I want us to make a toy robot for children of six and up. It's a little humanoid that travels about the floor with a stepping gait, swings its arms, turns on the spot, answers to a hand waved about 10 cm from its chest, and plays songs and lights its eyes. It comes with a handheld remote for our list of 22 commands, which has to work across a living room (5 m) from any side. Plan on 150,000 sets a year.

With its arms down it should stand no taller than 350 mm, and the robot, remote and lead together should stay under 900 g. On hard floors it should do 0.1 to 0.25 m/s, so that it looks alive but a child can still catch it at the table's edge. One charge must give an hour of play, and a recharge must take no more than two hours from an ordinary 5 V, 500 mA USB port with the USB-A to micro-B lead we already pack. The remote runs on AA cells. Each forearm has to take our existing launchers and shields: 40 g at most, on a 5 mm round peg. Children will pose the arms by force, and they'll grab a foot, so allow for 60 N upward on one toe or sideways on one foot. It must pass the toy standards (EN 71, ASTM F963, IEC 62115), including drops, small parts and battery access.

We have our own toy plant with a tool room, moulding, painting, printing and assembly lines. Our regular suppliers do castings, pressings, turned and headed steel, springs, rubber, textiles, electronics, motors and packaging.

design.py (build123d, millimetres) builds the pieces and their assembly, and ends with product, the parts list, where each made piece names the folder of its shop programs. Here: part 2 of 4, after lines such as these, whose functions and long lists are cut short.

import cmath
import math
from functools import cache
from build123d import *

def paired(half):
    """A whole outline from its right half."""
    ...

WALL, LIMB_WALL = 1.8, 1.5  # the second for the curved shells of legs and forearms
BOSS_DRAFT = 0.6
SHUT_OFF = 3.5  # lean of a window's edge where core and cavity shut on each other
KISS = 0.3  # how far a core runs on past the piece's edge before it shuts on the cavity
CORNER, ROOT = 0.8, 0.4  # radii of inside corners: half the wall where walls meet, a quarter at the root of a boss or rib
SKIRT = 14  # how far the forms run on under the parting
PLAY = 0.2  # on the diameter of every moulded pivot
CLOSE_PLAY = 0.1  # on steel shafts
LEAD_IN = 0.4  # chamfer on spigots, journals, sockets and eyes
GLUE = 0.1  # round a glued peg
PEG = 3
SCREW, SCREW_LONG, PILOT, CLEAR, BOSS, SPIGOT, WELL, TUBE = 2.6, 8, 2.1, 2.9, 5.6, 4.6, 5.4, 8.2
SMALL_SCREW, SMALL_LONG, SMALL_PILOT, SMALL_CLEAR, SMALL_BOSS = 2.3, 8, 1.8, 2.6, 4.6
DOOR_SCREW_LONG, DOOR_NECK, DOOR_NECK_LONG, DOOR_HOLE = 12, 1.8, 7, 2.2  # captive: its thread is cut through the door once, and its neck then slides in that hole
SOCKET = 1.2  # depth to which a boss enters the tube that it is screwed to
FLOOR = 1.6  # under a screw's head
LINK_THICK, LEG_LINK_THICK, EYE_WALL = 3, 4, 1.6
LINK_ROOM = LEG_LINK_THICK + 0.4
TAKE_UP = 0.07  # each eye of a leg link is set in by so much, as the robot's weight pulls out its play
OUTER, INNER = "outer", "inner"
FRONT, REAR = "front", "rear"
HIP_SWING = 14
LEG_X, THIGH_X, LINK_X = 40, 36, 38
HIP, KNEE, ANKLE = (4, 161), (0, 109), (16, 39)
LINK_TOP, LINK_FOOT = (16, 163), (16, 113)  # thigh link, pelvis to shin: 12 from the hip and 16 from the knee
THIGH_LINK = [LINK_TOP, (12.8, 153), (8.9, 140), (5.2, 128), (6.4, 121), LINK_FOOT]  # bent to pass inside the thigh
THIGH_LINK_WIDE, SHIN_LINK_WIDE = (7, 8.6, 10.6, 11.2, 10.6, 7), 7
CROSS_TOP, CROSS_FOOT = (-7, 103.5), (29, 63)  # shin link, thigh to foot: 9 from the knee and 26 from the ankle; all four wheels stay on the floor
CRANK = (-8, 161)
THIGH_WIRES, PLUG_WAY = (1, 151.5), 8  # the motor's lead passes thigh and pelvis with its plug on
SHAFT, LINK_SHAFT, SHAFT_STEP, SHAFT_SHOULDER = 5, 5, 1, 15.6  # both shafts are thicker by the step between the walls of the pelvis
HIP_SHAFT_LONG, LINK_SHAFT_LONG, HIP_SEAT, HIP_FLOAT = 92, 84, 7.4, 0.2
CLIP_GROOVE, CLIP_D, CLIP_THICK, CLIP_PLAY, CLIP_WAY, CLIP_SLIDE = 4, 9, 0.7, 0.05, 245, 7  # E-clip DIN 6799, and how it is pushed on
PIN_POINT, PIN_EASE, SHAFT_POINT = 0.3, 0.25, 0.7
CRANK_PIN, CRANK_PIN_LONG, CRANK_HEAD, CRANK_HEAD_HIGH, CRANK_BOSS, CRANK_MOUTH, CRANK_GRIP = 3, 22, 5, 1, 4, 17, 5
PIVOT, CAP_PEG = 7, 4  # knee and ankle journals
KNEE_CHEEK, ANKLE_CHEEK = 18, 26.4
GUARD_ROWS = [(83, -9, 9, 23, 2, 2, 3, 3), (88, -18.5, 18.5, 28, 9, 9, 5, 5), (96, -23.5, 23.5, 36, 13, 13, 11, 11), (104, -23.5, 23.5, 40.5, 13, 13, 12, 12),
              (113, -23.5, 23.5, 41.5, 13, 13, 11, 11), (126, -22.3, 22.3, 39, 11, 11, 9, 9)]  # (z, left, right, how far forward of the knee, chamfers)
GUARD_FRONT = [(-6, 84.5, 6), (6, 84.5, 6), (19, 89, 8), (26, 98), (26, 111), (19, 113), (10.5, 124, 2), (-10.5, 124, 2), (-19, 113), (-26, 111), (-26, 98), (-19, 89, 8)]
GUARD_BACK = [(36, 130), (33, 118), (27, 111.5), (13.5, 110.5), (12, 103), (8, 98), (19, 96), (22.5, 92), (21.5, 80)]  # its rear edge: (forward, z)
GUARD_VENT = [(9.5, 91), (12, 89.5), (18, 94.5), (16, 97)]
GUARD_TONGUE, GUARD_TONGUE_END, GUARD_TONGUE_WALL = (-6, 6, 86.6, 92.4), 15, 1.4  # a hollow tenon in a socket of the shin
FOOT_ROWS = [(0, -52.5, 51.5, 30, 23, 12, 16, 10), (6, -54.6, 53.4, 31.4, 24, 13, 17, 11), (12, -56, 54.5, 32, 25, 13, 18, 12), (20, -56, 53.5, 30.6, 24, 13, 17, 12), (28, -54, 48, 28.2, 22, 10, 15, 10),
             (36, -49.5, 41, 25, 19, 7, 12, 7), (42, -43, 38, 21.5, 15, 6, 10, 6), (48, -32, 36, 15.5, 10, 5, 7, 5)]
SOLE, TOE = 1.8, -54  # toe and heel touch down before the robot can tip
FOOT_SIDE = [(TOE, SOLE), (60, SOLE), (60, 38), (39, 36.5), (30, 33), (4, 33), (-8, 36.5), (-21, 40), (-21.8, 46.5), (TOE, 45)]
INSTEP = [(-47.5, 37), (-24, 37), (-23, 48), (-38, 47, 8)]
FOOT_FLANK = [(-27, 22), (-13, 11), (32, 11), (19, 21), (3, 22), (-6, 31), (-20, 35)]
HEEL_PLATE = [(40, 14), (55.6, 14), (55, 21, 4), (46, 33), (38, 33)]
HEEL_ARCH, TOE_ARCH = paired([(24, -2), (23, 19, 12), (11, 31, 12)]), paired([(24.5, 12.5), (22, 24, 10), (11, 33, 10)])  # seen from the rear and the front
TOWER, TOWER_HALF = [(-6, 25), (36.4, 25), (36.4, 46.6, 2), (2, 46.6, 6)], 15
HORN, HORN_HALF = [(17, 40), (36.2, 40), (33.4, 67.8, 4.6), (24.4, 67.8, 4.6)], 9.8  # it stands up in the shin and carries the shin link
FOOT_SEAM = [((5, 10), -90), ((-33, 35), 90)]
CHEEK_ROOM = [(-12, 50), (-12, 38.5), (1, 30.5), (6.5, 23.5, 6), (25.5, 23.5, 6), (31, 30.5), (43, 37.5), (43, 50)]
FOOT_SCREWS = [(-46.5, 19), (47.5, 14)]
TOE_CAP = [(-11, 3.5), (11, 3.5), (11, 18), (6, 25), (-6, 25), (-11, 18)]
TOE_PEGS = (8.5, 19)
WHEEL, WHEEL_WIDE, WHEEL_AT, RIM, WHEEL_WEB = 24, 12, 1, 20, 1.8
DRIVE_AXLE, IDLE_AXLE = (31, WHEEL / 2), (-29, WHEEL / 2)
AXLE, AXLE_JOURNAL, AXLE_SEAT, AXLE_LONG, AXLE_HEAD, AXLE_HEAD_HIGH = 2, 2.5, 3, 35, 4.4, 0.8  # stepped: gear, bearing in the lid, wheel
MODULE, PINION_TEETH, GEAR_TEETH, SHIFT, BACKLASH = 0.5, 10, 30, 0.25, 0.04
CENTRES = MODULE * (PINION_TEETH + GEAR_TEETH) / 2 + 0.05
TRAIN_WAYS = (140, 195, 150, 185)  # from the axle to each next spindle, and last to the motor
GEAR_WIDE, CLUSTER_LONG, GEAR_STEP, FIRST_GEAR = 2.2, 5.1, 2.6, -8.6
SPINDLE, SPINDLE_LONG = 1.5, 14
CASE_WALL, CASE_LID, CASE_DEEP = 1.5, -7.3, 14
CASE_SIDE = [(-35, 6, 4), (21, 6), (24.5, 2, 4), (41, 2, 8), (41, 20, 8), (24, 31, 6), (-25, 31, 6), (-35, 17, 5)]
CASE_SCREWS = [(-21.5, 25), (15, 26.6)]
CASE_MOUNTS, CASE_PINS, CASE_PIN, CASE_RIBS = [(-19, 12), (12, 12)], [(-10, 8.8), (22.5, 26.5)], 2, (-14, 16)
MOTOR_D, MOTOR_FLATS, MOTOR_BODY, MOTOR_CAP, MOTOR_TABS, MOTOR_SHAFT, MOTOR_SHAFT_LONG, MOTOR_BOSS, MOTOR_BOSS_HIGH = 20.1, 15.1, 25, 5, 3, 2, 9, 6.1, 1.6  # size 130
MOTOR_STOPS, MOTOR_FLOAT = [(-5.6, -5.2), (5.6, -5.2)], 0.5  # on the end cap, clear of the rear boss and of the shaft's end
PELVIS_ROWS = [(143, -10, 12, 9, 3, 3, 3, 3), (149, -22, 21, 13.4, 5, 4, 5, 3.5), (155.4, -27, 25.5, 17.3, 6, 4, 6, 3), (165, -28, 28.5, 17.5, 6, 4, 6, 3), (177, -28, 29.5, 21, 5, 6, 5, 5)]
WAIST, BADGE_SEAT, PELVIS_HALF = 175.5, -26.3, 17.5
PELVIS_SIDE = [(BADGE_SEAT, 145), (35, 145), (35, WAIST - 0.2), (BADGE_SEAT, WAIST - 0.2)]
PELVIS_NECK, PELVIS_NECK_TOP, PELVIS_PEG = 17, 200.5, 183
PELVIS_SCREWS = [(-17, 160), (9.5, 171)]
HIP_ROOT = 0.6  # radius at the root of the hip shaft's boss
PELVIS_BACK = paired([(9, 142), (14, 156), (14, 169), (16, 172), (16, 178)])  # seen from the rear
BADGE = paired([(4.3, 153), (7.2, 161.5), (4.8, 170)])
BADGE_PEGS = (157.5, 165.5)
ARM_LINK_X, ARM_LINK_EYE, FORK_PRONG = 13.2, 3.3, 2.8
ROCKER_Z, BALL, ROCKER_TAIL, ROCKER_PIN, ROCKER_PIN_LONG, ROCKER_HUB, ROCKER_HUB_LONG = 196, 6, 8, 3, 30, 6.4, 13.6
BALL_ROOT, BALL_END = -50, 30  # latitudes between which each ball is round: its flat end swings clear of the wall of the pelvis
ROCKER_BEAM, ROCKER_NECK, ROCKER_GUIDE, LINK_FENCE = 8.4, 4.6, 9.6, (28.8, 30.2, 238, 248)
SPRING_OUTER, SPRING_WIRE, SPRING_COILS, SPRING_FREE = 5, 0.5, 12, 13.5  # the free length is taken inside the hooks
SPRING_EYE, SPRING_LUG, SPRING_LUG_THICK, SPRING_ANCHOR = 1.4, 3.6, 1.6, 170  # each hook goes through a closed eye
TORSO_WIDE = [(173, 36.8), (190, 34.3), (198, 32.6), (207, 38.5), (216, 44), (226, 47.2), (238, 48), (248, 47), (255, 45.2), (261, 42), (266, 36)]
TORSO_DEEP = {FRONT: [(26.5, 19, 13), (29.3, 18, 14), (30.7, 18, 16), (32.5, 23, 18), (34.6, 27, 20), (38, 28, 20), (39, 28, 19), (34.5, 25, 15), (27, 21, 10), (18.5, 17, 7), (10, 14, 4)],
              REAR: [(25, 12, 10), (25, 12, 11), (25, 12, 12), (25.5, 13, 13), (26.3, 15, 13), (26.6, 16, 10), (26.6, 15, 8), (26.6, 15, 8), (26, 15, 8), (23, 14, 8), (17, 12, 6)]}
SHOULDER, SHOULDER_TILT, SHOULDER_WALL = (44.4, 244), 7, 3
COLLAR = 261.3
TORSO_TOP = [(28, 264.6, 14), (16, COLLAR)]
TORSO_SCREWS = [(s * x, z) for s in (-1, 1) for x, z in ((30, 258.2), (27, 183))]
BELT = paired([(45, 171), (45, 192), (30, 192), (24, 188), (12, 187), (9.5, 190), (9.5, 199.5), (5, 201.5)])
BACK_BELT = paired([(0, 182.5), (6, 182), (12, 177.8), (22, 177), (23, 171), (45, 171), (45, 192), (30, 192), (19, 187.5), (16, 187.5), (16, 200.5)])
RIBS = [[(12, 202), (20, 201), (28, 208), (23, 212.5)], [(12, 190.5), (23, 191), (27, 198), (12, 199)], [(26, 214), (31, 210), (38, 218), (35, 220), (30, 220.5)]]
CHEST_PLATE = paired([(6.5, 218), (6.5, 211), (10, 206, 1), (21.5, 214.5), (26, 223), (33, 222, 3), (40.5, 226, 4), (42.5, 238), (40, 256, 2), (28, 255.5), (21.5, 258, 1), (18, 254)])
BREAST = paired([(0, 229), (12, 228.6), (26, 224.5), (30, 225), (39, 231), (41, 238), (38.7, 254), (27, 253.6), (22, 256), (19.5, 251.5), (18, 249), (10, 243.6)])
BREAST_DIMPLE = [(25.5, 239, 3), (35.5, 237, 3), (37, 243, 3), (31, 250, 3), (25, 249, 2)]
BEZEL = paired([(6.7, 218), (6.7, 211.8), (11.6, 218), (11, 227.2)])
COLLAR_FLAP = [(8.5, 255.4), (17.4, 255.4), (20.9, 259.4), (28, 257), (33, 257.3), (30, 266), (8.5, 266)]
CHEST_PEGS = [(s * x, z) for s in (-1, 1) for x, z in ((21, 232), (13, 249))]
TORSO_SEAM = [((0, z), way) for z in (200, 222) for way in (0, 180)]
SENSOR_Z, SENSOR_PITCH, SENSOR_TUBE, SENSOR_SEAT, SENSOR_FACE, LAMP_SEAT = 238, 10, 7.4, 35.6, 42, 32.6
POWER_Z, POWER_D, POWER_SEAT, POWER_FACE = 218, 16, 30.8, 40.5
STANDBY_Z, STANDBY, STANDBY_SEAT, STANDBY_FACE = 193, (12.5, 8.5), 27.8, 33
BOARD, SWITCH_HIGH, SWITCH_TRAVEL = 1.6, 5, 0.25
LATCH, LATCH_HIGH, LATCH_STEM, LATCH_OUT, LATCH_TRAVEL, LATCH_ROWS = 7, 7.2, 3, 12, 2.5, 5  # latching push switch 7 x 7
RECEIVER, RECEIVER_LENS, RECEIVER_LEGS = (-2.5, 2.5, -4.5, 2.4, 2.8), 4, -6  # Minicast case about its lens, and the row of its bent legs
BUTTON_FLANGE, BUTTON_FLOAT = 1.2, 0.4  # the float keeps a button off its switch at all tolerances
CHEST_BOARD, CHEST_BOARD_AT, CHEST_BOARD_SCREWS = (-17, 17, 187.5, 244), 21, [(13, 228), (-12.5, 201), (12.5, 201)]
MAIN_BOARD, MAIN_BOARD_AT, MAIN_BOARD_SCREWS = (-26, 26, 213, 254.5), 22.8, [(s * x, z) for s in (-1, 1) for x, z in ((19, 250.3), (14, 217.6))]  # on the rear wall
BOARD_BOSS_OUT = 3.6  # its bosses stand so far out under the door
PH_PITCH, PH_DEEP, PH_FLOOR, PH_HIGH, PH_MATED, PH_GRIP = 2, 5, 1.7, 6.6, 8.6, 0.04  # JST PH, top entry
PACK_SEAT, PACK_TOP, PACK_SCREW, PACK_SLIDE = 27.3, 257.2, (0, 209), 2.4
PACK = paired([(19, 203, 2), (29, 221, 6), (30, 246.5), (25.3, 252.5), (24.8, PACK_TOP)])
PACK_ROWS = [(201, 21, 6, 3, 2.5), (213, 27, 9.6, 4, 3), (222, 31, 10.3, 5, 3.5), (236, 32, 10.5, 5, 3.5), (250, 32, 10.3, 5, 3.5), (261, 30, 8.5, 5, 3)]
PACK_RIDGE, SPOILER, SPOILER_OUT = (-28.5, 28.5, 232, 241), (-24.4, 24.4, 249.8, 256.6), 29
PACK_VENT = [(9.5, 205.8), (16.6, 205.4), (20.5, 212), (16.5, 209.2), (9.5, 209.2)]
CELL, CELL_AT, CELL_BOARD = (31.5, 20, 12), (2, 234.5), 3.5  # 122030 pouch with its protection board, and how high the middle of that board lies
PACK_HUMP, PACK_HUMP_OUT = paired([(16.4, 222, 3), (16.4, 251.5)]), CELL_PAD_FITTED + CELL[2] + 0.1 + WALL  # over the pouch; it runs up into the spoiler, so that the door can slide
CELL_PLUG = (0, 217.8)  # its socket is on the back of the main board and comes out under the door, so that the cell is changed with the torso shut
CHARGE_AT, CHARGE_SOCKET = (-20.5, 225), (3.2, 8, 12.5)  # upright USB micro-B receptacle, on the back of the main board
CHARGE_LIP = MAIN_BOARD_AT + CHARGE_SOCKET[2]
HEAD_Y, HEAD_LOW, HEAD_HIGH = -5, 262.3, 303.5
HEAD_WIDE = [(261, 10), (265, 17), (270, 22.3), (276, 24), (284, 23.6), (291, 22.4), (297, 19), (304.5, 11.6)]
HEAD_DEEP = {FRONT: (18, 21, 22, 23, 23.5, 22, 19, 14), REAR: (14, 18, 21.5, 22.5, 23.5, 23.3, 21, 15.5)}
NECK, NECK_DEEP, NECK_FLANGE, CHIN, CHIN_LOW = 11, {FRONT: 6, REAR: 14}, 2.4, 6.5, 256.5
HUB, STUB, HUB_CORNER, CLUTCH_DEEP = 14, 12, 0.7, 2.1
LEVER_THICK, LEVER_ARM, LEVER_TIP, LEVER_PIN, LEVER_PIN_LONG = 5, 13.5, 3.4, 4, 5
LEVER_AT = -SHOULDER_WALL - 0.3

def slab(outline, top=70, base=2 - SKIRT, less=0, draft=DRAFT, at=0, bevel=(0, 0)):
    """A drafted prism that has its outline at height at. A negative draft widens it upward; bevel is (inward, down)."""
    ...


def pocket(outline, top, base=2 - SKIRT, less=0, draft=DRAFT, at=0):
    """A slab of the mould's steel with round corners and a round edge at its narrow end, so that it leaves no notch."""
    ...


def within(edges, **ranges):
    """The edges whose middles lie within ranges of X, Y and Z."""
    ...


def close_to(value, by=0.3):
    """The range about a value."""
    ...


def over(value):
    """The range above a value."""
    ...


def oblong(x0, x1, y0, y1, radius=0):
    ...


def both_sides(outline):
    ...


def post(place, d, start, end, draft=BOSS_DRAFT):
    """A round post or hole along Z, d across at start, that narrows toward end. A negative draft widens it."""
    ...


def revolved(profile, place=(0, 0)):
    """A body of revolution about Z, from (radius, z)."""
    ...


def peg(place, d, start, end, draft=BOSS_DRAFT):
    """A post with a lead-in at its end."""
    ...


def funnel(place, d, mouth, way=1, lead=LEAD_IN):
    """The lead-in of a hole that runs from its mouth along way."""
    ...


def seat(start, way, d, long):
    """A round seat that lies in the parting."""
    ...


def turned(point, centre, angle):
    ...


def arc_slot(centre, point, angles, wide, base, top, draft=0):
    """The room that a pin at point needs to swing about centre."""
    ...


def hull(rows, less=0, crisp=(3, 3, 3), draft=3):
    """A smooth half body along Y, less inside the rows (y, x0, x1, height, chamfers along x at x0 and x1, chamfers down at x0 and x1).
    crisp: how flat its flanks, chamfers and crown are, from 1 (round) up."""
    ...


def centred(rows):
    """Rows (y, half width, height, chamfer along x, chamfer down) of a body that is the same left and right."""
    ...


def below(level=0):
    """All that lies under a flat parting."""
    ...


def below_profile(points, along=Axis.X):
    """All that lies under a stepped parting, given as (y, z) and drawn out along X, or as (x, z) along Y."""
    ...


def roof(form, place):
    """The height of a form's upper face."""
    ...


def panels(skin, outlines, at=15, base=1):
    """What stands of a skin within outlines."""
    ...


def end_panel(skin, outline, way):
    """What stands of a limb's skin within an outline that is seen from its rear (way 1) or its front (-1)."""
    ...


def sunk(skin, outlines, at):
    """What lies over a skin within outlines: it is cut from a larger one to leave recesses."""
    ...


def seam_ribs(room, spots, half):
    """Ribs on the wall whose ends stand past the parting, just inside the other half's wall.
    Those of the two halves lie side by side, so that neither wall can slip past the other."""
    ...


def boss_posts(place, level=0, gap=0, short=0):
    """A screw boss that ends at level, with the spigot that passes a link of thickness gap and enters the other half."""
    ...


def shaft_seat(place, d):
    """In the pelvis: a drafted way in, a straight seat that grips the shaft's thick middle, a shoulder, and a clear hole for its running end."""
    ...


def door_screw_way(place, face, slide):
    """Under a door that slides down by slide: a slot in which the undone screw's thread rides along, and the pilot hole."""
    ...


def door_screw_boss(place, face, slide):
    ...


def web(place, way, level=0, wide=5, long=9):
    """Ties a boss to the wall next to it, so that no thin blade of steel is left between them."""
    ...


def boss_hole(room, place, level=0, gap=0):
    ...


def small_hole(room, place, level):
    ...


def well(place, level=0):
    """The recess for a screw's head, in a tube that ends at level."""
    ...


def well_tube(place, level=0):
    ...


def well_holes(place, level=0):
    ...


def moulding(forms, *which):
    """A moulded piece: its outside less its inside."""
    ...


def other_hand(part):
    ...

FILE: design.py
@cache
def knee_guard_forms():
    with BuildPart() as outside:
        add(hull(GUARD_ROWS))
        add(slab(GUARD_FRONT, 50, 0, at=30), mode=Mode.INTERSECT)
        add([slab(oblong(s * 20, s * 23.4, y - 0.9, y + 0.9), 27, 0, draft=1, at=15) for s in (-1, 1) for y in (99.5, 103.5, 107.5)])  # ribs along the arms
        add(sunk(hull(GUARD_ROWS, 0.7), both_sides(GUARD_VENT), 27), mode=Mode.SUBTRACT)
    with BuildPart() as inside:
        add(hull(GUARD_ROWS, WALL))
        add(below_profile([(y, w) for w, y in GUARD_BACK[::-1]]))
        add(slab(oblong(*GUARD_TONGUE), 40, GUARD_TONGUE_END, draft=-0.5, at=21), mode=Mode.SUBTRACT)
        add(slab(oblong(*GUARD_TONGUE), 45, 10, GUARD_TONGUE_WALL, 0.5, 21) & Pos(0, 0, -0.3) * hull(GUARD_ROWS, WALL))
    return outside.part, inside.part


def make_knee_guard():
    return moulding(knee_guard_forms)


def foot_skin(less=0):
    return hull(FOOT_ROWS, less, (1, 1, 3))


@cache
def foot_forms(half):
    link = (LINK_X - LEG_X) * (1 if half == OUTER else -1) + LINK_ROOM / 2
    level = 2 if half == OUTER else -2
    cheek, raised, motor = ANKLE_CHEEK - WALL - 0.9, foot_skin(-0.8), train()[-1]
    with BuildPart() as outside:
        add(foot_skin())
        add([*panels(raised, [FOOT_FLANK], 28), *end_panel(raised & slab(oblong(38, 70, -5, 50), 40), HEEL_ARCH, 1), *end_panel(raised & slab(oblong(-70, -35, -5, 50), 40), TOE_ARCH, -1)])
        add(slab(FOOT_SIDE, 40, draft=1), mode=Mode.INTERSECT)
        add([slab(INSTEP, 10, draft=3, bevel=(1.2, 1.5)), slab(HEEL_PLATE, 19, draft=4, bevel=(4, 8)), slab(TOWER, TOWER_HALF), slab(HORN, HORN_HALF, draft=1, bevel=(0.9, 1.8))])
        fillet(within(outside.edges(), X=(FOOT_SIDE[5][0], FOOT_SIDE[4][0]), Y=close_to(FOOT_SIDE[4][1], 0.5), Z=close_to(TOWER_HALF)), CORNER)  # the tower's root
        add(pocket(CHEEK_ROOM, 40, cheek, draft=-3, at=cheek), mode=Mode.SUBTRACT)
        if half == INNER:
            add([*(well(p, level) for p in FOOT_SCREWS), well(CROSS_FOOT, link)], mode=Mode.SUBTRACT)
    with BuildPart() as room:
        add(foot_skin(LIMB_WALL))
        add(slab(FOOT_SIDE, 40, less=LIMB_WALL, draft=1), mode=Mode.INTERSECT)
        add(slab(CHEEK_ROOM, 40, cheek - WALL, -WALL, -3, cheek), mode=Mode.SUBTRACT)
        fillet(within(room.edges(), Y=close_to(SOLE + LIMB_WALL, 1), Z=over(0)), CORNER)  # along the sole
        fillet(within(room.edges(), Y=(CHEEK_ROOM[3][1] - 3, CHEEK_ROOM[3][1]), Z=over(cheek + 3)), CORNER)  # under the shin's cheek
        fillet(within(room.edges(), X=(FOOT_SIDE[5][0], FOOT_SIDE[3][0] - 4), Y=over(FOOT_SIDE[4][1] - WALL - 0.5), Z=close_to(cheek - WALL, 0.1)), CORNER)
        fillet(within(room.edges(), X=close_to(FOOT_SIDE[8][0] - LIMB_WALL, 0.5), Y=over(FOOT_SIDE[7][1]), Z=over(0)), CORNER)  # behind the instep
        add([pocket(TOWER, TOWER_HALF - WALL, less=WALL), pocket(HORN, HORN_HALF - WALL, less=WALL, draft=1)])
    with BuildPart() as inside:
        add(room.part)
        add(below())
        add([slab(oblong(8, 15.5, 42, 50), 5.5, draft=5), slab(oblong(12, 40, CROSS_FOOT[1] - 6, 75), link + 0.3, draft=5)])  # ways for the wires and the shin link
        add([post(ANKLE, PIVOT + 3, TOWER_HALF - 3.6, 40, -BOSS_DRAFT), web(ANKLE, 90, TOWER_HALF - 4, 7), *seam_ribs(room.part, FOOT_SEAM, half)], mode=Mode.SUBTRACT)
        if half == OUTER:
            add([slab(oblong(y - 10.2, y + 10.2, -2, 6), WHEEL_AT + WHEEL_WIDE + 0.8, draft=3) for y, _ in (DRIVE_AXLE, IDLE_AXLE)])
            add([*(s for p in FOOT_SCREWS for s in (*boss_posts(p, level), web(p, 180 * (p[0] < 0), level, 4.6))), *boss_posts(CROSS_FOOT, link, LINK_ROOM), post(CROSS_FOOT, TUBE, link + 0.3, 20, -BOSS_DRAFT)], mode=Mode.SUBTRACT)
            add([post(p, 4, WHEEL_AT + WHEEL_WIDE + AXLE_HEAD_HIGH + 0.3, 40, -BOSS_DRAFT) for p in (DRIVE_AXLE, IDLE_AXLE)], mode=Mode.SUBTRACT)  # stops for the axles' heads
            add([post((motor[0] + y, motor[1] + z), 3, CASE_LID + WALL + MOTOR_BODY + MOTOR_FLOAT, 40, -BOSS_DRAFT) for y, z in MOTOR_STOPS], mode=Mode.SUBTRACT)  # keep the motor in its cradle
            add([s for p in CASE_PINS for s in (post(p, 3.2, CASE_LID + WALL + 0.1, 40, -0.5), peg(p, CASE_PIN, CASE_LID + WALL + 0.5, CASE_LID + 0.1))], mode=Mode.SUBTRACT)  # locate the gear case, and hold it on its pegs
            add([*(boss_hole(room.part, p, level) for p in FOOT_SCREWS), boss_hole(room.part, CROSS_FOOT, link, LINK_ROOM)])
        else:
            add(slab(oblong(22, 39.8, -2, 6), CASE_DEEP - CASE_LID + 0.4, draft=3, at=CASE_DEEP - CASE_LID))  # the gear case's belly closes this
            add([slab(oblong(y - 0.6, y + 0.6, CASE_SIDE[5][1] + 0.1, 37), 40, -CASE_LID - 1, draft=-0.5, at=-CASE_LID) for y in CASE_RIBS], mode=Mode.SUBTRACT)  # these bear the wheels' load from the top of the case
            add([*(s for p in FOOT_SCREWS for s in (well_tube(p, level), web(p, 180 * (p[0] < 0), 0, 7))), well_tube(CROSS_FOOT, link)], mode=Mode.SUBTRACT)
            add([post(p, 6.8, CASE_DEEP - CASE_LID + 0.05, 40, -BOSS_DRAFT) for p in CASE_MOUNTS], mode=Mode.SUBTRACT)
            add([*(s for p in FOOT_SCREWS for s in well_holes(p, level)), *well_holes(CROSS_FOOT, link), *(post(p, 4 + PLAY, CASE_DEEP - CASE_LID - 1, roof(room.part, p) - 0.5) for p in CASE_MOUNTS)])
        add([post(ANKLE, PIVOT + PLAY, TOWER_HALF + 1, 0, -BOSS_DRAFT), *(seat((TOE - 2, z), (1, 0), PEG + GLUE, 5) for z in TOE_PEGS)])
    return outside.part, inside.part


def make_left_foot_outer():
    return moulding(foot_forms, OUTER)


def make_left_foot_inner():
    return other_hand(moulding(foot_forms, INNER))


def make_right_foot_outer():
    return other_hand(moulding(foot_forms, OUTER))


def make_right_foot_inner():
    return moulding(foot_forms, INNER)


@cache
def toe_cap_forms():
    with BuildPart() as outside:
        add(slab(TOE_CAP, 4.2, -4, draft=4, bevel=(2, 1.8)))
    with BuildPart() as inside:
        add(slab(TOE_CAP, 2.4, -4, less=WALL, draft=4, bevel=(1, 0.9)))
        add(below())
        add([post((0, z), PEG, -2.2, 5, 0) for z in TOE_PEGS], mode=Mode.SUBTRACT)
    return outside.part, inside.part


def make_toe_cap():
    return moulding(toe_cap_forms)


def flat_link(path, widths, bores):
    """A moulded link along a path, with a width at each of its points and an eye at each end; it parts on its middle plane."""
    top, foot = Vector(path[0]), Vector(path[-1])
    inward = (foot - top).normalized() * TAKE_UP
    with BuildPart() as link:
        with BuildSketch(Plane.XY.offset(-LEG_LINK_THICK / 2)):
            for a, b, first, second in zip(path, path[1:], widths, widths[1:]):
                way, lean = cmath.phase(complex(*b) - complex(*a)), math.acos((first - second) / 2 / math.dist(a, b))
                flanks = [complex(*p) + cmath.rect(wide / 2, way + s * lean) for p, wide, s in ((a, first, -1), (b, second, -1), (b, second, 1), (a, first, 1))]
                Polygon(*((p.real, p.imag) for p in flanks), align=None)
            for bend, wide in zip(path[1:-1], widths[1:]):
                with Locations(bend):
                    Circle(wide / 2)
            for end, way, bore in zip((top, foot), (1, -1), bores):
                with Locations(end):
                    Circle(bore / 2 + EYE_WALL)
                with Locations(end + inward * way):
                    Circle(bore / 2, mode=Mode.SUBTRACT)
        extrude(amount=LEG_LINK_THICK)
        add([funnel(tuple(end + inward * way)[:2], bore, -s * LEG_LINK_THICK / 2, s, 0.6) for end, way, bore in zip((top, foot), (1, -1), bores) for s in (-1, 1)], mode=Mode.SUBTRACT)
    return link.part


@cache
def make_thigh_link():
    return flat_link(THIGH_LINK, THIGH_LINK_WIDE, (LINK_SHAFT + CLOSE_PLAY, SPIGOT + PLAY))


@cache
def make_shin_link():
    return flat_link([CROSS_TOP, CROSS_FOOT], (SHIN_LINK_WIDE, SHIN_LINK_WIDE), (SPIGOT + PLAY, SPIGOT + PLAY))


def headed_pin(steps, head, high, point=PIN_POINT):
    """The outline of a pin from its point to its head, whose underside lies on z = 0. steps: (diameter, z at which it ends), from the head down."""
    (d, end), profile = steps[-1], []
    for (thick, z), (thin, _) in zip(steps[-2::-1], steps[::-1]):
        profile += [(thin / 2, z), (thick / 2, z + (thick - thin) / 2)]
    return [(d / 2 - point, end), (d / 2, end + point), *profile, (steps[0][0] / 2, 0), (head / 2, 0), (head / 2, high - PIN_EASE), (head / 2 - PIN_EASE, high)]


def stepped_shaft(d, long):
    """The outline of a shaft whose thick middle is shut in between the halves of the pelvis, so that its running ends pass through no seat."""
    r, thick, shoulder = d / 2, (d + SHAFT_STEP) / 2, SHAFT_SHOULDER - 0.05
    end = [(thick, shoulder - 0.2), (thick - 0.15, shoulder), (r, shoulder + 0.1), (r, long / 2 - SHAFT_POINT), (r - SHAFT_POINT, long / 2)]
    return [(x, -z) for x, z in end[::-1]] + end


def turned_pin(profile):
    with BuildPart() as pin:
        with BuildSketch(Plane.XZ):
            Polygon((0, profile[0][1]), *profile, (0, profile[-1][1]), align=None)
        revolve(axis=Axis.Z)
    return pin.part


HIP_END = THIGH_X + HIP_SEAT + HIP_FLOAT  # from the middle to each clip
CRANK_PIN_OUTLINE = headed_pin([(CRANK_PIN, -CRANK_PIN_LONG)], CRANK_HEAD, CRANK_HEAD_HIGH, SHAFT_POINT)


@cache
def make_hip_shaft():
    """It carries both thighs, each behind an E-clip.."""
    with BuildPart() as shaft:
        add(turned_pin(stepped_shaft(SHAFT, HIP_SHAFT_LONG)))
        with BuildSketch(Plane.XY.offset(HIP_END), Plane.XY.offset(-HIP_END - CLIP_THICK - CLIP_PLAY)):
            Circle(SHAFT)
            Circle(CLIP_GROOVE / 2, mode=Mode.SUBTRACT)
        extrude(amount=CLIP_THICK + CLIP_PLAY, mode=Mode.SUBTRACT)
    return shaft.part


@cache
def make_link_shaft():
    return turned_pin(stepped_shaft(LINK_SHAFT, LINK_SHAFT_LONG))


@cache
def make_crank_pin():
    return turned_pin(CRANK_PIN_OUTLINE)  # knurled where it sits in the thigh


def train():
    """The centres of the drive axle, the three spindles and the motor."""
    centres = [DRIVE_AXLE]
    for way in TRAIN_WAYS:
        centres.append(turned((centres[-1][0] + CENTRES, centres[-1][1]), centres[-1], way))
    return centres


# ======== Wheel drives ========


def gear_face(teeth, shift):
    """Involute teeth of 20 degrees, one of them on the X axis."""
    pitch, pressure = MODULE * teeth / 2, math.radians(20)
    base, root, tip = pitch * math.cos(pressure), pitch - MODULE * (1.25 - shift), pitch + MODULE * (1 + shift - 0.1 * (shift > 0))
    involute = lambda r: math.tan(a := math.acos(min(base / r, 1))) - a
    half = lambda r: (MODULE * (math.pi / 2 + 2 * shift * math.tan(pressure)) - BACKLASH) / 2 / pitch + involute(pitch) - involute(r)
    at = lambda k, r, way: Vector(r, 0).rotate(Axis.Z, math.degrees(2 * math.pi * k / teeth + way * half(r)))
    radii, edges = (root, (root + tip) / 2 + 0.15 * MODULE, tip), []
    for k in range(teeth):
        edges += [Edge.make_three_point_arc(*(at(k, r, -1) for r in radii)), Edge.make_line(at(k, tip, -1), at(k, tip, 1)),
                  Edge.make_three_point_arc(*(at(k, r, 1) for r in radii[::-1])), Edge.make_line(at(k, root, 1), at(k + 1, root, -1))]
    return Face(Wire(edges))


@cache
def make_motor_pinion():
    with BuildPart() as pinion:
        extrude(gear_face(PINION_TEETH, SHIFT), 4, (0, 0, 1))
        Cylinder((MOTOR_SHAFT - 0.06) / 2, 20, mode=Mode.SUBTRACT)
    return pinion.part


@cache
def make_cluster_gear():
    with BuildPart() as gear:
        extrude(gear_face(GEAR_TEETH, -SHIFT), GEAR_WIDE, (0, 0, 1))
        extrude(gear_face(PINION_TEETH, SHIFT), CLUSTER_LONG, (0, 0, 1))
        Cylinder((SPINDLE + 0.1) / 2, 20, mode=Mode.SUBTRACT)
    return gear.part


@cache
def make_axle_gear():
    with BuildPart() as gear:
        extrude(gear_face(GEAR_TEETH, -SHIFT), GEAR_WIDE, (0, 0, 1))
        add(post((0, 0), 3.9, GEAR_WIDE, CLUSTER_LONG))
        Cylinder((AXLE - 0.06) / 2, 20, mode=Mode.SUBTRACT)
    return gear.part


AXLE_GEAR_SEAT = FIRST_GEAR - 3 * GEAR_STEP - GEAR_WIDE + CLUSTER_LONG - WHEEL_AT - WHEEL_WIDE  # the shoulder that the gear is pressed up to
AXLE_OUTLINE = headed_pin([(AXLE_SEAT, 0.6 - WHEEL_WIDE), (AXLE_JOURNAL, AXLE_GEAR_SEAT), (AXLE, -AXLE_LONG)], AXLE_HEAD, AXLE_HEAD_HIGH)


@cache
def make_axle():
    """Knurled under the wheel and under the gear. The gear's knurl, 2.25 across, passes clear through the wheel's bore and the lid's bearing."""
    return turned_pin(AXLE_OUTLINE)


def spoked_wheel(d):
    """A rim, a web and a hub, drafted both ways from the middle."""
    r, half = d / 2, WHEEL_WIDE / 2
    side = [(r - 0.07, half - 0.4), (r - 0.45, half), (r - 1.5, half), (r - 1.7, WHEEL_WEB / 2), (3.1, WHEEL_WEB / 2), (2.9, half), (1.8, half), (1.65, 3.5), ((AXLE_SEAT - 0.06) / 2, 3)]
    with BuildPart() as wheel:
        with BuildSketch(Plane.XZ):
            section = Polygon((r, 0), *side, *((x, -z) for x, z in side[::-1]), align=None)
            fillet(section.vertices().filter_by_position(Axis.Y, -WHEEL_WEB / 2 - 0.1, WHEEL_WEB / 2 + 0.1).filter_by_position(Axis.X, 0, r - 1), CORNER)
        revolve(axis=Axis.Z)
    return wheel.part


@cache
def make_drive_wheel():
    return spoked_wheel(RIM)


@cache
def make_idle_wheel():
    return spoked_wheel(WHEEL)


@cache
def make_tyre():
    with BuildPart() as tyre:
        Cylinder(WHEEL / 2, WHEEL_WIDE - 1)
        fillet(tyre.edges().filter_by(GeomType.CIRCLE), 0.8)
        Cylinder(0.97 * RIM / 2, WHEEL_WIDE, mode=Mode.SUBTRACT)  # stretched onto the rim
    return tyre.part


def can_outline(centre, more):
    x, y = centre
    r, flat = MOTOR_D / 2 + more, MOTOR_FLATS / 2 + more
    return oblong(x - r, x + r, y - flat, y + flat, flat - 3.4)


@cache
def gear_lid_forms():
    axle, *spindles, motor = train()
    with BuildPart() as outside:
        add(slab(CASE_SIDE, WALL))
        add([post(p, 5.4, WHEEL_AT - 0.3 - CASE_LID, 1, -2) for p in (DRIVE_AXLE, IDLE_AXLE)])
        fillet(outside.edges(Select.NEW), CORNER)
        add([post(p, SMALL_BOSS + 2.6, SOCKET + FLOOR, 1, -3) for p in CASE_SCREWS])
        add(slab(can_outline(motor, 1.7), 9, 1))
        fillet(within(outside.edges(Select.NEW), Z=close_to(WALL, 0.05)), ROOT)
        add(slab(can_outline(motor, 0), 10, WALL, draft=-0.6, at=WALL), mode=Mode.SUBTRACT)  # the motor's cradle
    with BuildPart() as inside:
        add(below())
        add([post(p, 3.6, FIRST_GEAR - k * GEAR_STEP - CASE_LID + 0.15, 1, -BOSS_DRAFT) for k, p in enumerate(spindles[::-1])], mode=Mode.SUBTRACT)
        add(post(axle, 5, FIRST_GEAR - 3 * GEAR_STEP + CLUSTER_LONG - GEAR_WIDE - CASE_LID + 0.15, 1, -BOSS_DRAFT), mode=Mode.SUBTRACT)
        fillet(within(inside.edges().filter_by(GeomType.CIRCLE), Z=close_to(0, 0.05)), ROOT)
        add([post(p, SPINDLE + 0.03, 0.8, -9, -0.5) for p in spindles] + [post(p, AXLE_JOURNAL + 0.1, 9, -9, -0.5) for p in (DRIVE_AXLE, IDLE_AXLE)] + [post(motor, MOTOR_BOSS + 0.1, 3, -1, -BOSS_DRAFT)])
        add([post(p, CASE_PIN + 0.4, -1, 3, 0) for p in CASE_PINS])
        add([s for p in CASE_SCREWS for s in (post(p, SMALL_BOSS + GLUE, -1, SOCKET, 0), post(p, SMALL_CLEAR, 0, 4, 0))])
    return outside.part, inside.part


@cache
def gear_case_forms():
    axle, *spindles, motor = train()
    floor = CASE_DEEP - CASE_WALL
    with BuildPart() as outside:
        add(slab(CASE_SIDE, CASE_DEEP, draft=1, bevel=(0.6, 0.6)))
        add([post(p, 5, CASE_DEEP - 1, CASE_DEEP + 2, 2) for p in (DRIVE_AXLE, IDLE_AXLE)] + [post(p, 4, CASE_DEEP - 1, CASE_DEEP + 3) for p in CASE_MOUNTS])
    with BuildPart() as inside:
        add(pocket(CASE_SIDE, floor, less=CASE_WALL, draft=1))
        add(below())
        add([post(p, 3.6, CASE_LID - FIRST_GEAR + k * GEAR_STEP + CLUSTER_LONG + 0.15, 20, -BOSS_DRAFT) for k, p in enumerate(spindles[::-1])], mode=Mode.SUBTRACT)
        fillet(within(inside.edges(Select.NEW), Z=close_to(floor, 0.05)), ROOT)
        add([post(p, 5, CASE_LID - FIRST_GEAR + 3 * GEAR_STEP + GEAR_WIDE + 0.15, 20, -BOSS_DRAFT) for p in (DRIVE_AXLE, IDLE_AXLE)] + [post(p, SMALL_BOSS, -SOCKET, 20, -BOSS_DRAFT) for p in CASE_SCREWS], mode=Mode.SUBTRACT)
        add(web(CASE_SCREWS[1], 90, 0, 3.6, 4), mode=Mode.SUBTRACT)
        add([post(p, SPINDLE + 0.03, SPINDLE_LONG - 0.6, 0, -0.5) for p in spindles] + [post(p, AXLE + 0.1, AXLE_LONG - WHEEL_AT - WHEEL_WIDE + CASE_LID + 0.3, 0, -0.5) for p in (DRIVE_AXLE, IDLE_AXLE)])
        add([post(p, SMALL_PILOT + 0.05, -2, floor, 0.5) for p in CASE_SCREWS])
    return outside.part, inside.part


def make_left_gear_lid():
    return moulding(gear_lid_forms)


def make_right_gear_lid():
    return other_hand(moulding(gear_lid_forms))


def make_left_gear_case():
    return other_hand(moulding(gear_case_forms))


def make_right_gear_case():
    return moulding(gear_case_forms)


# ======== Pelvis, rocker and arm links ========


def lever_pin(angle=0):
    """(y, z) of the shoulder lever's pin where the arm link rides on it, and how far out it lies."""
    tilt, along = math.radians(SHOULDER_TILT), LEVER_AT - LEVER_THICK - LEVER_PIN_LONG / 2
    y, up = turned((LEVER_ARM, 0), (0, 0), angle)
    return (y, SHOULDER[1] + along * math.sin(tilt) + up * math.cos(tilt)), SHOULDER[0] + along * math.cos(tilt) - up * math.sin(tilt)


ARM_LINK = complex(*lever_pin()[0]) - complex(*CRANK)
ARM_LINK_WINDOW = abs(ARM_LINK) * (ROCKER_Z - CRANK[1]) / ARM_LINK.imag
ROCKER_Y = CRANK[0] + ARM_LINK.real * ARM_LINK_WINDOW / abs(ARM_LINK)

@cache
def pelvis_forms(side):
    neck = oblong(-PELVIS_NECK, PELVIS_NECK, WAIST - 6, PELVIS_NECK_TOP)
    swing = HIP_SWING - 0.9 if side > 0 else HIP_SWING  # the left slot's ends stop the stride
    lug = oblong(ROCKER_Y - SPRING_LUG / 2, ROCKER_Y + SPRING_LUG / 2, SPRING_ANCHOR - 3, SPRING_ANCHOR + SPRING_LUG / 2, 1.7)
    window = slab(oblong(ROCKER_Y - 2, ROCKER_Y + 2, SPRING_ANCHOR - 2, SPRING_ANCHOR + 2), 25, SPRING_LUG_THICK / 2, draft=-3)  # for the steel behind the spring's lug
    cheeks = [oblong(ROCKER_Y + s * (ROCKER_HUB_LONG / 2 + 0.2), ROCKER_Y + s * (ROCKER_HUB_LONG / 2 + 1.8), ROCKER_Z - 7, PELVIS_NECK_TOP - 0.5) for s in (-1, 1)]
    with BuildPart() as outside:
        add(hull(PELVIS_ROWS))
        add(end_panel(hull(PELVIS_ROWS, -0.7) & slab(oblong(14, 40, 140, 180), 30), PELVIS_BACK, 1))
        add(slab(PELVIS_SIDE, 30, draft=1), mode=Mode.INTERSECT)
        add([slab(neck, PELVIS_HALF - 0.1, draft=1), slab(oblong(-PELVIS_NECK - 2.6, PELVIS_NECK + 2.6, WAIST + 2.2, WAIST + 4.1), PELVIS_HALF - 2, draft=0.6)])
        if side < 0:
            add([well(p) for p in PELVIS_SCREWS], mode=Mode.SUBTRACT)
        else:
            add(window, mode=Mode.SUBTRACT)
    with BuildPart() as room:
        add(hull(PELVIS_ROWS, WALL))
        add(slab(PELVIS_SIDE, 30, less=WALL, draft=1), mode=Mode.INTERSECT)
        add(slab(oblong(-PELVIS_NECK, PELVIS_NECK, WAIST - 9, PELVIS_NECK_TOP + 5), PELVIS_HALF - WALL - 0.1, less=WALL, draft=SHUT_OFF))
    with BuildPart() as inside:
        add(room.part)
        add(below())
        add([post(HIP, SHAFT + 4.2, 8, 40, -1), web(HIP, 180, 8, 1.4, math.dist(HIP, CRANK) - ARM_LINK_EYE - 1.6)], mode=Mode.SUBTRACT)  # the web keeps the arm link's eye in the way of its crank pin
        fillet(within(inside.edges(Select.NEW), Z=close_to(PELVIS_HALF - WALL)), HIP_ROOT)
        add([post(LINK_TOP, LINK_SHAFT + 4.2, 8, 40, -1), *(slab(o, 30, 0, draft=-0.5) for o in cheeks)], mode=Mode.SUBTRACT)  # the cheeks carry the rocker's pin
        if side > 0:
            add([window, slab(lug, SPRING_LUG_THICK / 2, -SPRING_LUG_THICK / 2, draft=-1), slab(oblong(lug[0][0], lug[1][0], HIP[1] + SHAFT / 2 + 1, SPRING_ANCHOR - 1.9), 30, 0, draft=-0.5)], mode=Mode.SUBTRACT)
            add(post((ROCKER_Y, SPRING_ANCHOR), SPRING_EYE, -2, SPRING_LUG_THICK / 2, 0))
        add([web(PELVIS_SCREWS[1], 90, 13, long=4.6), *(s for p in PELVIS_SCREWS for s in (boss_posts(p) if side > 0 else [well_tube(p)]))], mode=Mode.SUBTRACT)
        add([s for p in PELVIS_SCREWS for s in ([boss_hole(room.part, p)] if side > 0 else well_holes(p))])
        add([shaft_seat(HIP, SHAFT), shaft_seat(LINK_TOP, LINK_SHAFT), post(THIGH_WIRES, PLUG_WAY + 0.4, 0, 25, BOSS_DRAFT) & outside.part, arc_slot(HIP, CRANK, (-swing, swing), CRANK_PIN + 0.4, 1, 25)])
        add(seat((-ROCKER_PIN_LONG / 2, ROCKER_Z), (1, 0), ROCKER_PIN + 0.04, ROCKER_PIN_LONG))
        add([*(seat((BADGE_SEAT - 2, z), (1, 0), PEG + GLUE, 5) for z in BADGE_PEGS), seat((-PELVIS_NECK - 2, PELVIS_PEG), (1, 0), 4 + GLUE, 2 * PELVIS_NECK + 4)])
    return outside.part, inside.part


def make_pelvis_left():
    return moulding(pelvis_forms, 1)


def make_pelvis_right():
    return other_hand(moulding(pelvis_forms, -1))


@cache
def badge_forms():
    with BuildPart() as outside:
        add(slab(BADGE, 2.6, -4, draft=4, bevel=(1.2, 1.2)))
    with BuildPart() as inside:
        add(slab(BADGE, 0.8, -4, less=WALL, draft=4))
        add(below())
        add([post((0, z), PEG, -2.2, 5, -BOSS_DRAFT) for z in BADGE_PEGS], mode=Mode.SUBTRACT)
    return outside.part, inside.part


def make_pelvis_badge():
    return moulding(badge_forms)


@cache
def arm_link_forms():
    """From the crank pin, along Y, to the shoulder lever."""
    long, out, w = abs(ARM_LINK), lever_pin()[1] - ARM_LINK_X, ARM_LINK_WINDOW
    jaw = LEVER_PIN / 2 + 0.2
    fork = jaw + FORK_PRONG
    crank = lambda up: [(w + 8 - up / 6, up), (long - 9 - up / 6, out + up)]
    square = lambda points: [(*turned(p[:2], (0, long), 90 - math.degrees(cmath.phase(ARM_LINK))), *p[2:]) for p in points]  # level when the link stands in the torso
    shank = [(ARM_LINK_EYE, -ARM_LINK_EYE, 3.1), (ARM_LINK_EYE, 4), (2.6, 7), (2.6, w - 8), (4.9, w - 4), (4.9, w + 4), (3, w + 7), (3.2, long - 8)]
    head = square([(5.4, long - 4), (5.4, long + fork, 4), (-5, long + fork, 1), (-5, long - fork, 1)])
    mouth = square([(jaw + 0.6, long - jaw, 2), (jaw + 0.6, long + jaw, 2), (-3.2, long + jaw), (-7, long + jaw + 2), (-7, long - jaw - 2), (-3.2, long - jaw)])
    with BuildPart() as outside:
        add(slab(shank + head + both_sides(shank)[1][::-1], 30, -4, draft=1))
        add(below_profile(crank(LINK_THICK)), mode=Mode.INTERSECT)
        add(funnel((0, 0), CRANK_PIN + PLAY, LINK_THICK, -1, 0.7), mode=Mode.SUBTRACT)
    with BuildPart() as inside:
        add(below_profile(crank(0)))
        add([post((0, 0), CRANK_PIN + PLAY, -1, LINK_THICK - 0.7, 0), post((0, w), BALL + PLAY, -1, 4, 0), slab(mouth, out + 4, out - 1, draft=SHUT_OFF, at=out + LINK_THICK / 2)])
    return outside.part, inside.part


def make_left_arm_link():
    return moulding(arm_link_forms)


def make_right_arm_link():
    return other_hand(moulding(arm_link_forms))


@cache
def make_rocker():
    """A see-saw on a steel pin in the pelvis, with a ball in the window of each arm link, and an eye for the centring spring.."""
    with BuildPart() as rocker:
        with BuildSketch(Plane.XY.offset(-LINK_THICK / 2)):
            Polygon(*paired([(3, -ROCKER_BEAM / 2), (ROCKER_GUIDE, -2.5), (ROCKER_GUIDE, 2.5), (3, ROCKER_BEAM / 2)]), align=None)
        extrude(amount=LINK_THICK)
        with BuildSketch(Plane.XY.offset(-SPRING_LUG_THICK / 2)):
            SlotCenterPoint((0, -ROCKER_TAIL / 2), (0, -ROCKER_TAIL), SPRING_LUG)
            with Locations((0, -ROCKER_TAIL)):
                Circle(SPRING_EYE / 2, mode=Mode.SUBTRACT)
        extrude(amount=SPRING_LUG_THICK)
        add([seat((s * (ROCKER_GUIDE - 0.4), 0), (s, 0), ROCKER_NECK, ARM_LINK_X - ROCKER_GUIDE) for s in (-1, 1)])
        add([post((s * ROCKER_GUIDE, 0), 2.8, 0, end) for s in (-1, 1) for end in (-4.8, 4.8)])  # these keep the links on their crank pins
        with Locations(*(Location((s * ARM_LINK_X, 0, 0), (0, s * 90, 0)) for s in (-1, 1))):
            Sphere(BALL / 2, BALL_ROOT, BALL_END, align=None)
        add([post((0, 0), ROCKER_HUB, 0, s * ROCKER_HUB_LONG / 2) for s in (-1, 1)])
        add([post((0, 0), ROCKER_PIN + CLOSE_PLAY, 0, s * ROCKER_HUB_LONG, -BOSS_DRAFT) for s in (-1, 1)], mode=Mode.SUBTRACT)
    return rocker.part


def spring_ends():
    """(x, z) of where each hook bears in its eye: on the rocker, and in the pelvis."""
    tail, anchor = complex(*turned((0, ROCKER_Z - ROCKER_TAIL), (0, ROCKER_Z), pose()["rocker"])), complex(0, SPRING_ANCHOR)
    inward = (anchor - tail) / abs(anchor - tail) * SPRING_EYE / 2
    return [(p.real, p.imag) for p in (tail + inward, anchor - inward)]


def spring_long():
    return math.dist(*spring_ends())


@cache
def make_centring_spring():
    with BuildPart() as spring:  # as long as it is inside its hooks; it pulls with 1.9 N
        add(post((0, 0), SPRING_OUTER, 0, spring_long(), 0))
        add(post((0, 0), SPRING_OUTER - 2 * SPRING_WIRE, 0, spring_long(), 0), mode=Mode.SUBTRACT)
    return spring.part


# ======== Torso ========


@cache
def torso_skin(half, less=0):
    return hull(centred([(*wide, *deep) for wide, deep in zip(TORSO_WIDE, TORSO_DEEP[half])]), less, (2, 2, 2))


def torso_outline(inward=0):
    """Its flanks are the faces that the shoulders turn on."""
    flank = lambda up: turned((SHOULDER[0] - inward, SHOULDER[1] + up), SHOULDER, SHOULDER_TILT)
    return paired([(55, WAIST), flank(-30), flank(16), *TORSO_TOP])


@cache
def torso_forms(half):
    neck = NECK_DEEP[half] + (-HEAD_Y if half == FRONT else HEAD_Y)
    left, right, low, high = (CELL_AT[k] + s * (CELL[k] / 2 + 0.6) for k in (0, 1) for s in (-1, 1))
    cell = [(left, low), (right, low), (right, CELL_AT[1] - 4), (right + 5.1, CELL_AT[1] - 4), (right + 5.1, CELL_AT[1] + 4), (right, CELL_AT[1] + 4), (right, high), (left, high)]  # with a bay for its leads
    charge = oblong(CHARGE_AT[0] - CHARGE_SOCKET[0] / 2, CHARGE_AT[0] + CHARGE_SOCKET[0] / 2, CHARGE_AT[1] - CHARGE_SOCKET[1] / 2, CHARGE_AT[1] + CHARGE_SOCKET[1] / 2)
    cell_socket = [(CELL_PLUG[0] + x, CELL_PLUG[1] + y) for x, y in oblong(-socket_wide(3) / 2, socket_wide(3) / 2, -PH_DEEP / 2, PH_DEEP / 2)]
    standby = oblong(-STANDBY[0] / 2, STANDBY[0] / 2, STANDBY_Z - STANDBY[1] / 2, STANDBY_Z + STANDBY[1] / 2, 3.8)
    sensors = [(k * SENSOR_PITCH, SENSOR_Z) for k in (-1, 0, 1)]
    bore, flanks = (HUB + PLAY) / 2, slab(torso_outline(), 50, less=-KISS, draft=SHUT_OFF, at=HUB / 2)
    bearing = revolved([(bore, -5), (bore, -LEAD_IN), (bore + LEAD_IN + 2, 2)])  # its chamfer clears the root of the shoulder's hub
    with BuildPart() as outside:
        add(torso_skin(half))
        add(panels(torso_skin(half, -1.4), [BELT if half == FRONT else BACK_BELT], 22, -SKIRT + 4))
        if half == FRONT:
            add(panels(torso_skin(half, -0.8), [o for rib in (*RIBS, COLLAR_FLAP) for o in both_sides(rib)], 25))
            add(slab(oblong(-4.5, 4.5, 178, 183.5, 2.5), 30.3, 26, draft=12, at=29))
        add(slab(torso_outline(), 50, draft=1), mode=Mode.INTERSECT)
        if half == REAR:
            add([slab(PACK, PACK_SEAT, 15, draft=3, at=PACK_SEAT), slab(oblong(-22, 22, PACK_TOP - 2, COLLAR - 0.6), PACK_SEAT + 3.4, 18, draft=1, at=PACK_SEAT)])  # the door's seat, and the hood over its tab
            add(slab(oblong(-25, 25, PACK_TOP - 3, PACK_TOP + 0.2), 35, PACK_SEAT, draft=-1, at=PACK_SEAT), mode=Mode.SUBTRACT)
            add([slab(cell, PACK_SEAT + 4.6, PACK_SEAT - 1, -1.5, at=PACK_SEAT), slab(charge, CHARGE_LIP - 0.1, PACK_SEAT - 1, -1.8, 1, PACK_SEAT)])  # the collar takes the leverage of the charging plug
            fillet(within(outside.edges(Select.NEW), Z=close_to(PACK_SEAT, 0.05)), ROOT)
            add([post(p, SMALL_BOSS, PACK_SEAT + BOARD_BOSS_OUT, PACK_SEAT - 1, -BOSS_DRAFT) for p in MAIN_BOARD_SCREWS])
            fillet(within(outside.edges(Select.NEW), Z=close_to(PACK_SEAT, 0.05)), ROOT)
            add([pocket(cell, PACK_SEAT + 6, PACK_SEAT, draft=-1, at=PACK_SEAT), *door_screw_way(PACK_SCREW, PACK_SEAT, PACK_SLIDE), *(well(p) for p in TORSO_SCREWS)], mode=Mode.SUBTRACT)
    with BuildPart() as room:
        add(torso_skin(half, WALL))
        add(slab(torso_outline(SHOULDER_WALL - WALL), 50, less=WALL, draft=1), mode=Mode.INTERSECT)
        fillet(within(room.edges(Select.NEW), Z=over(5)), CORNER)
        if half == REAR:
            add(pocket(PACK, PACK_SEAT - WALL, 15, WALL + 0.6, 3, PACK_SEAT))
    with BuildPart() as inside:
        add(room.part)
        add(below())
        add([slab(oblong(-PELVIS_HALF - 0.3, PELVIS_HALF + 0.3, WAIST - 3, WAIST + 4), PELVIS_NECK + 0.1, draft=3, at=PELVIS_NECK), slab(oblong(-NECK - 0.25, NECK + 0.25, COLLAR - 9, COLLAR + 9), neck + 0.1, draft=3, at=neck - 3, bevel=(3.4, 3.4))])
        add([(Plane((s * SHOULDER[0], SHOULDER[1], 0), x_dir=(0, 0, -1), z_dir=(*turned((s, 0), (0, 0), s * SHOULDER_TILT), 0)) * bearing) & flanks for s in (-1, 1)])
        add([post((0, PELVIS_PEG), 4, PELVIS_NECK - 2.2, 40, -0.5), *(web(p, 90, 0, 4.8 if half == FRONT else 7.2) if p[1] > POWER_Z else web(p, 180 * (p[0] < 0), 0, 1.2, 12) for p in TORSO_SCREWS)], mode=Mode.SUBTRACT)
        add(seam_ribs(room.part, TORSO_SEAM, half), mode=Mode.SUBTRACT)
        if half == FRONT:
            add(slab(oblong(-CHIN - 0.2, CHIN + 0.2, CHIN_LOW - 0.3, COLLAR + 4), 32, draft=3, at=22))  # room for the chin
            add([*(s for p in TORSO_SCREWS for s in boss_posts(p)), *(post(p, SMALL_BOSS, CHEST_BOARD_AT, 45, -BOSS_DRAFT) for p in CHEST_BOARD_SCREWS)], mode=Mode.SUBTRACT)
            add([post((0, POWER_Z), POWER_D + 3.4, POWER_SEAT, 45, -1), slab(standby, 45, STANDBY_SEAT, -2.2, -1, STANDBY_SEAT), slab(oblong(-15, 15, SENSOR_Z - 5.2, SENSOR_Z + 5.2, 4), 45, SENSOR_SEAT, draft=-1, at=SENSOR_SEAT)], mode=Mode.SUBTRACT)
            add([*(boss_hole(room.part, p) for p in TORSO_SCREWS), *(small_hole(room.part, p, CHEST_BOARD_AT) for p in CHEST_BOARD_SCREWS)])
            add([post((0, POWER_Z), POWER_D + 1.3, POWER_SEAT - 1, 41, 3), slab(standby, 40, 25, -0.2, SHUT_OFF, STANDBY_FACE - 1), slab(standby, STANDBY_SEAT, 20, -1.8, 1, STANDBY_SEAT), *(post(p, SENSOR_TUBE + 0.3, 33, 45) for p in sensors), *(post(p, PEG + PLAY, roof(torso_skin(FRONT), p) + 2.5, 25, -SHUT_OFF) for p in CHEST_PEGS)])
        else:
            add([*(well_tube(p) for p in TORSO_SCREWS), *door_screw_boss(PACK_SCREW, PACK_SEAT, PACK_SLIDE)], mode=Mode.SUBTRACT)
            add([post(p, SMALL_BOSS + 0.4, MAIN_BOARD_AT, 40, -BOSS_DRAFT) for p in MAIN_BOARD_SCREWS], mode=Mode.SUBTRACT)
            fillet(inside.edges(Select.NEW), ROOT)
            add([slab(o, 40, 8, draft=-0.5, at=8) for o in both_sides(oblong(*LINK_FENCE))], mode=Mode.SUBTRACT)  # the fences keep the links on the levers
            fillet(inside.edges(Select.NEW), ROOT)
            add([*(s for p in TORSO_SCREWS for s in well_holes(p)), *(post(p, SMALL_PILOT + 0.1, MAIN_BOARD_AT - 1, PACK_SEAT + BOARD_BOSS_OUT - 1, 0.5) for p in MAIN_BOARD_SCREWS)])
            add([slab(cell_socket, PACK_SEAT + 1, 20, -0.4, 3, PACK_SEAT), slab(charge, CHARGE_LIP + 1, 20, -0.15, 1.5, CHARGE_LIP), slab(oblong(-6, 6, PACK_TOP - 1, PACK_TOP + 1.9), PACK_SEAT + 1.7, 15, draft=1, at=PACK_SEAT)])
    return outside.part, inside.part


def make_torso_front():
    return moulding(torso_forms, FRONT)


def make_torso_rear():
    return other_hand(moulding(torso_forms, REAR))


@cache
def chest_plate_forms():
    with BuildPart() as breast:
        add(panels(torso_skin(FRONT, -2.9), [BREAST], 30))
        add([slab(o, 50, 15, draft=-3, at=32) for o in both_sides(BREAST_DIMPLE)], mode=Mode.SUBTRACT)
    with BuildPart() as outside:
        add(panels(torso_skin(FRONT, -1.7), [CHEST_PLATE], 30, 0))
        add([breast.part, *panels(torso_skin(FRONT, -2.5), [BEZEL], 30)])
    with BuildPart() as inside:
        add(Pos(0, 0, GLUE) * torso_skin(FRONT))
        add(below(2))
        add([post(p, PEG, roof(torso_skin(FRONT), p) - 3, 50, -BOSS_DRAFT) for p in CHEST_PEGS], mode=Mode.SUBTRACT)
        add([post((0, POWER_Z), POWER_D + 1.7, 30, 46, SHUT_OFF), *(post((k * SENSOR_PITCH, SENSOR_Z), SENSOR_TUBE + 0.3, 35, 46) for k in (-1, 0, 1))])
    return outside.part, inside.part


def make_chest_plate():
    return moulding(chest_plate_forms)


@cache
def sensor_holder_forms():
    """Three light-tight tubes, so that the receiver sees only what a hand reflects."""
    places, seat_level = [(k * SENSOR_PITCH, 0) for k in (-1, 0, 1)], LAMP_SEAT - CHEST_BOARD_AT
    recess = oblong(RECEIVER[0] - 0.6, RECEIVER[1] + 0.6, RECEIVER_LEGS - 0.6, RECEIVER[3] + 0.4)
    with BuildPart() as outside:
        add([slab(oblong(-14.9, 14.9, -4.9, 4.9, 4.5), SENSOR_SEAT - CHEST_BOARD_AT - 0.05, -3, draft=1), slab(recess, seat_level + 1.6, -3, -1.7, 1)])
        add([post(p, SENSOR_TUBE - 0.1, SENSOR_FACE - CHEST_BOARD_AT, 5, -BOSS_DRAFT) for p in places])
    with BuildPart() as inside:
        add(below())
        add([slab(recess, seat_level, -1, draft=BOSS_DRAFT, at=seat_level), *(post(p, 6.2, seat_level, -1, -BOSS_DRAFT) for p in places[::2])])
        add([post(p, 5.1, SENSOR_FACE - CHEST_BOARD_AT + 1, 0, -0.5) for p in places])
    return outside.part, inside.part


def make_sensor_holder():
    return moulding(sensor_holder_forms)


@cache
def power_button_forms():
    high, stem = (y - POWER_SEAT + BUTTON_FLANGE + BUTTON_FLOAT for y in (POWER_FACE, CHEST_BOARD_AT + LATCH_OUT))
    with BuildPart() as outside:
        add([post((0, 0), POWER_D + 2.8, -6, BUTTON_FLANGE, 1), post((0, 0), POWER_D, 0, high)])
        chamfer(outside.edges().sort_by(Axis.Z)[-1], 0.9)
        add(post((0, 0), 10.5, high + 1, high - 0.5, 30), mode=Mode.SUBTRACT)
    with BuildPart() as inside:
        add(below())
        add(post((0, 0), POWER_D - 3, -1, high - 2, 1))
        add(post((0, 0), 3, stem, high, -1), mode=Mode.SUBTRACT)
    return outside.part, inside.part


def make_power_button():
    return moulding(power_button_forms)


@cache
def standby_button_forms():
    high, stem = (y - STANDBY_SEAT + BUTTON_FLANGE + BUTTON_FLOAT for y in (STANDBY_FACE, CHEST_BOARD_AT + SWITCH_HIGH))
    outline = oblong(-STANDBY[0] / 2, STANDBY[0] / 2, -STANDBY[1] / 2, STANDBY[1] / 2, 3.8)
    with BuildPart() as outside:
        add([slab(outline, BUTTON_FLANGE, -3, -1.3), slab(outline, high, 0, draft=0.6, bevel=(0.8, 0.8))])
    with BuildPart() as inside:
        add(below())
        add(slab(outline, high - 1.6, -1, 1.4, 1))
        add(post((0, 0), 2.4, stem, high, -1), mode=Mode.SUBTRACT)
    return outside.part, inside.part


def make_standby_button():
    return moulding(standby_button_forms)


@cache
def battery_door_forms():
    """The backpack: its tab slides up under the hood on the torso, and one captive screw holds it."""
    notch = paired([(4.2, PACK_SCREW[1] - 3.2), (6.5, PACK_SCREW[1] + 3.2)])
    with BuildPart() as outside:
        add(hull(centred(PACK_ROWS)))
        add(slab(PACK, 20), mode=Mode.INTERSECT)
        add([slab(oblong(*PACK_RIDGE), 13.3, 4, draft=4, at=8, bevel=(1.6, 1.8)), slab(oblong(*SPOILER, 2.5), SPOILER_OUT, 3, draft=1, at=3, bevel=(1.2, 1.6)), slab(oblong(-5.7, 5.7, PACK_TOP - 1, PACK_TOP + 1.7), 1.5)])
        fillet(within(outside.edges(Select.NEW), X=close_to(0), Y=close_to(SPOILER[2])), CORNER)  # under the spoiler, which takes the knock of a fall
        add([slab(PACK_HUMP, PACK_HUMP_OUT, 5, draft=2, at=9, bevel=(0.8, 0.8)),
             slab(oblong(-14, 14, SPOILER[2] - 0.6, SPOILER[2] + 2.2), PACK_HUMP_OUT + 1, PACK_HUMP_OUT - 0.5, draft=45, at=PACK_HUMP_OUT)])  # the second slopes the spoiler's root on the hump
        add([pocket(notch, 20, FLOOR, draft=-2), *sunk(hull(centred(PACK_ROWS), 0.6), both_sides(PACK_VENT), 7)], mode=Mode.SUBTRACT)
    with BuildPart() as inside:
        add(hull(centred(PACK_ROWS), WALL))
        add(slab(PACK, 20, less=WALL), mode=Mode.INTERSECT)
        add([slab(oblong(*PACK_RIDGE), 11.3, 4, 2.4, 4, 8), pocket(oblong(*SPOILER, 2.5), SPOILER_OUT - 2, 3, 1.7, 1, 3), pocket(PACK_HUMP, PACK_HUMP_OUT - WALL, 5, WALL, 2, 9), below()])
        add(slab(notch, 20, 0, -1.6, -2), mode=Mode.SUBTRACT)
        add([post(PACK_SCREW, DOOR_HOLE, -1, FLOOR + 1, 0), slab(oblong(CHARGE_AT[0] - 3.8, CHARGE_AT[0] + 3.8, CHARGE_AT[1] - 5.6, CHARGE_AT[1] + 5.6, 1.5), 14, 3, draft=3, at=10)])  # lets the plug's grip in
    return outside.part, inside.part


def make_battery_door():
    return other_hand(moulding(battery_door_forms))


# ======== Head ========


@cache
def head_skin(half, less=0):
    full = 0.64 if half == FRONT else 0.56
    return hull(centred([(z, wide, deep, full * wide, full * deep) for (z, wide), deep in zip(HEAD_WIDE, HEAD_DEEP[half])]), less, (1, 1, 1), 2)
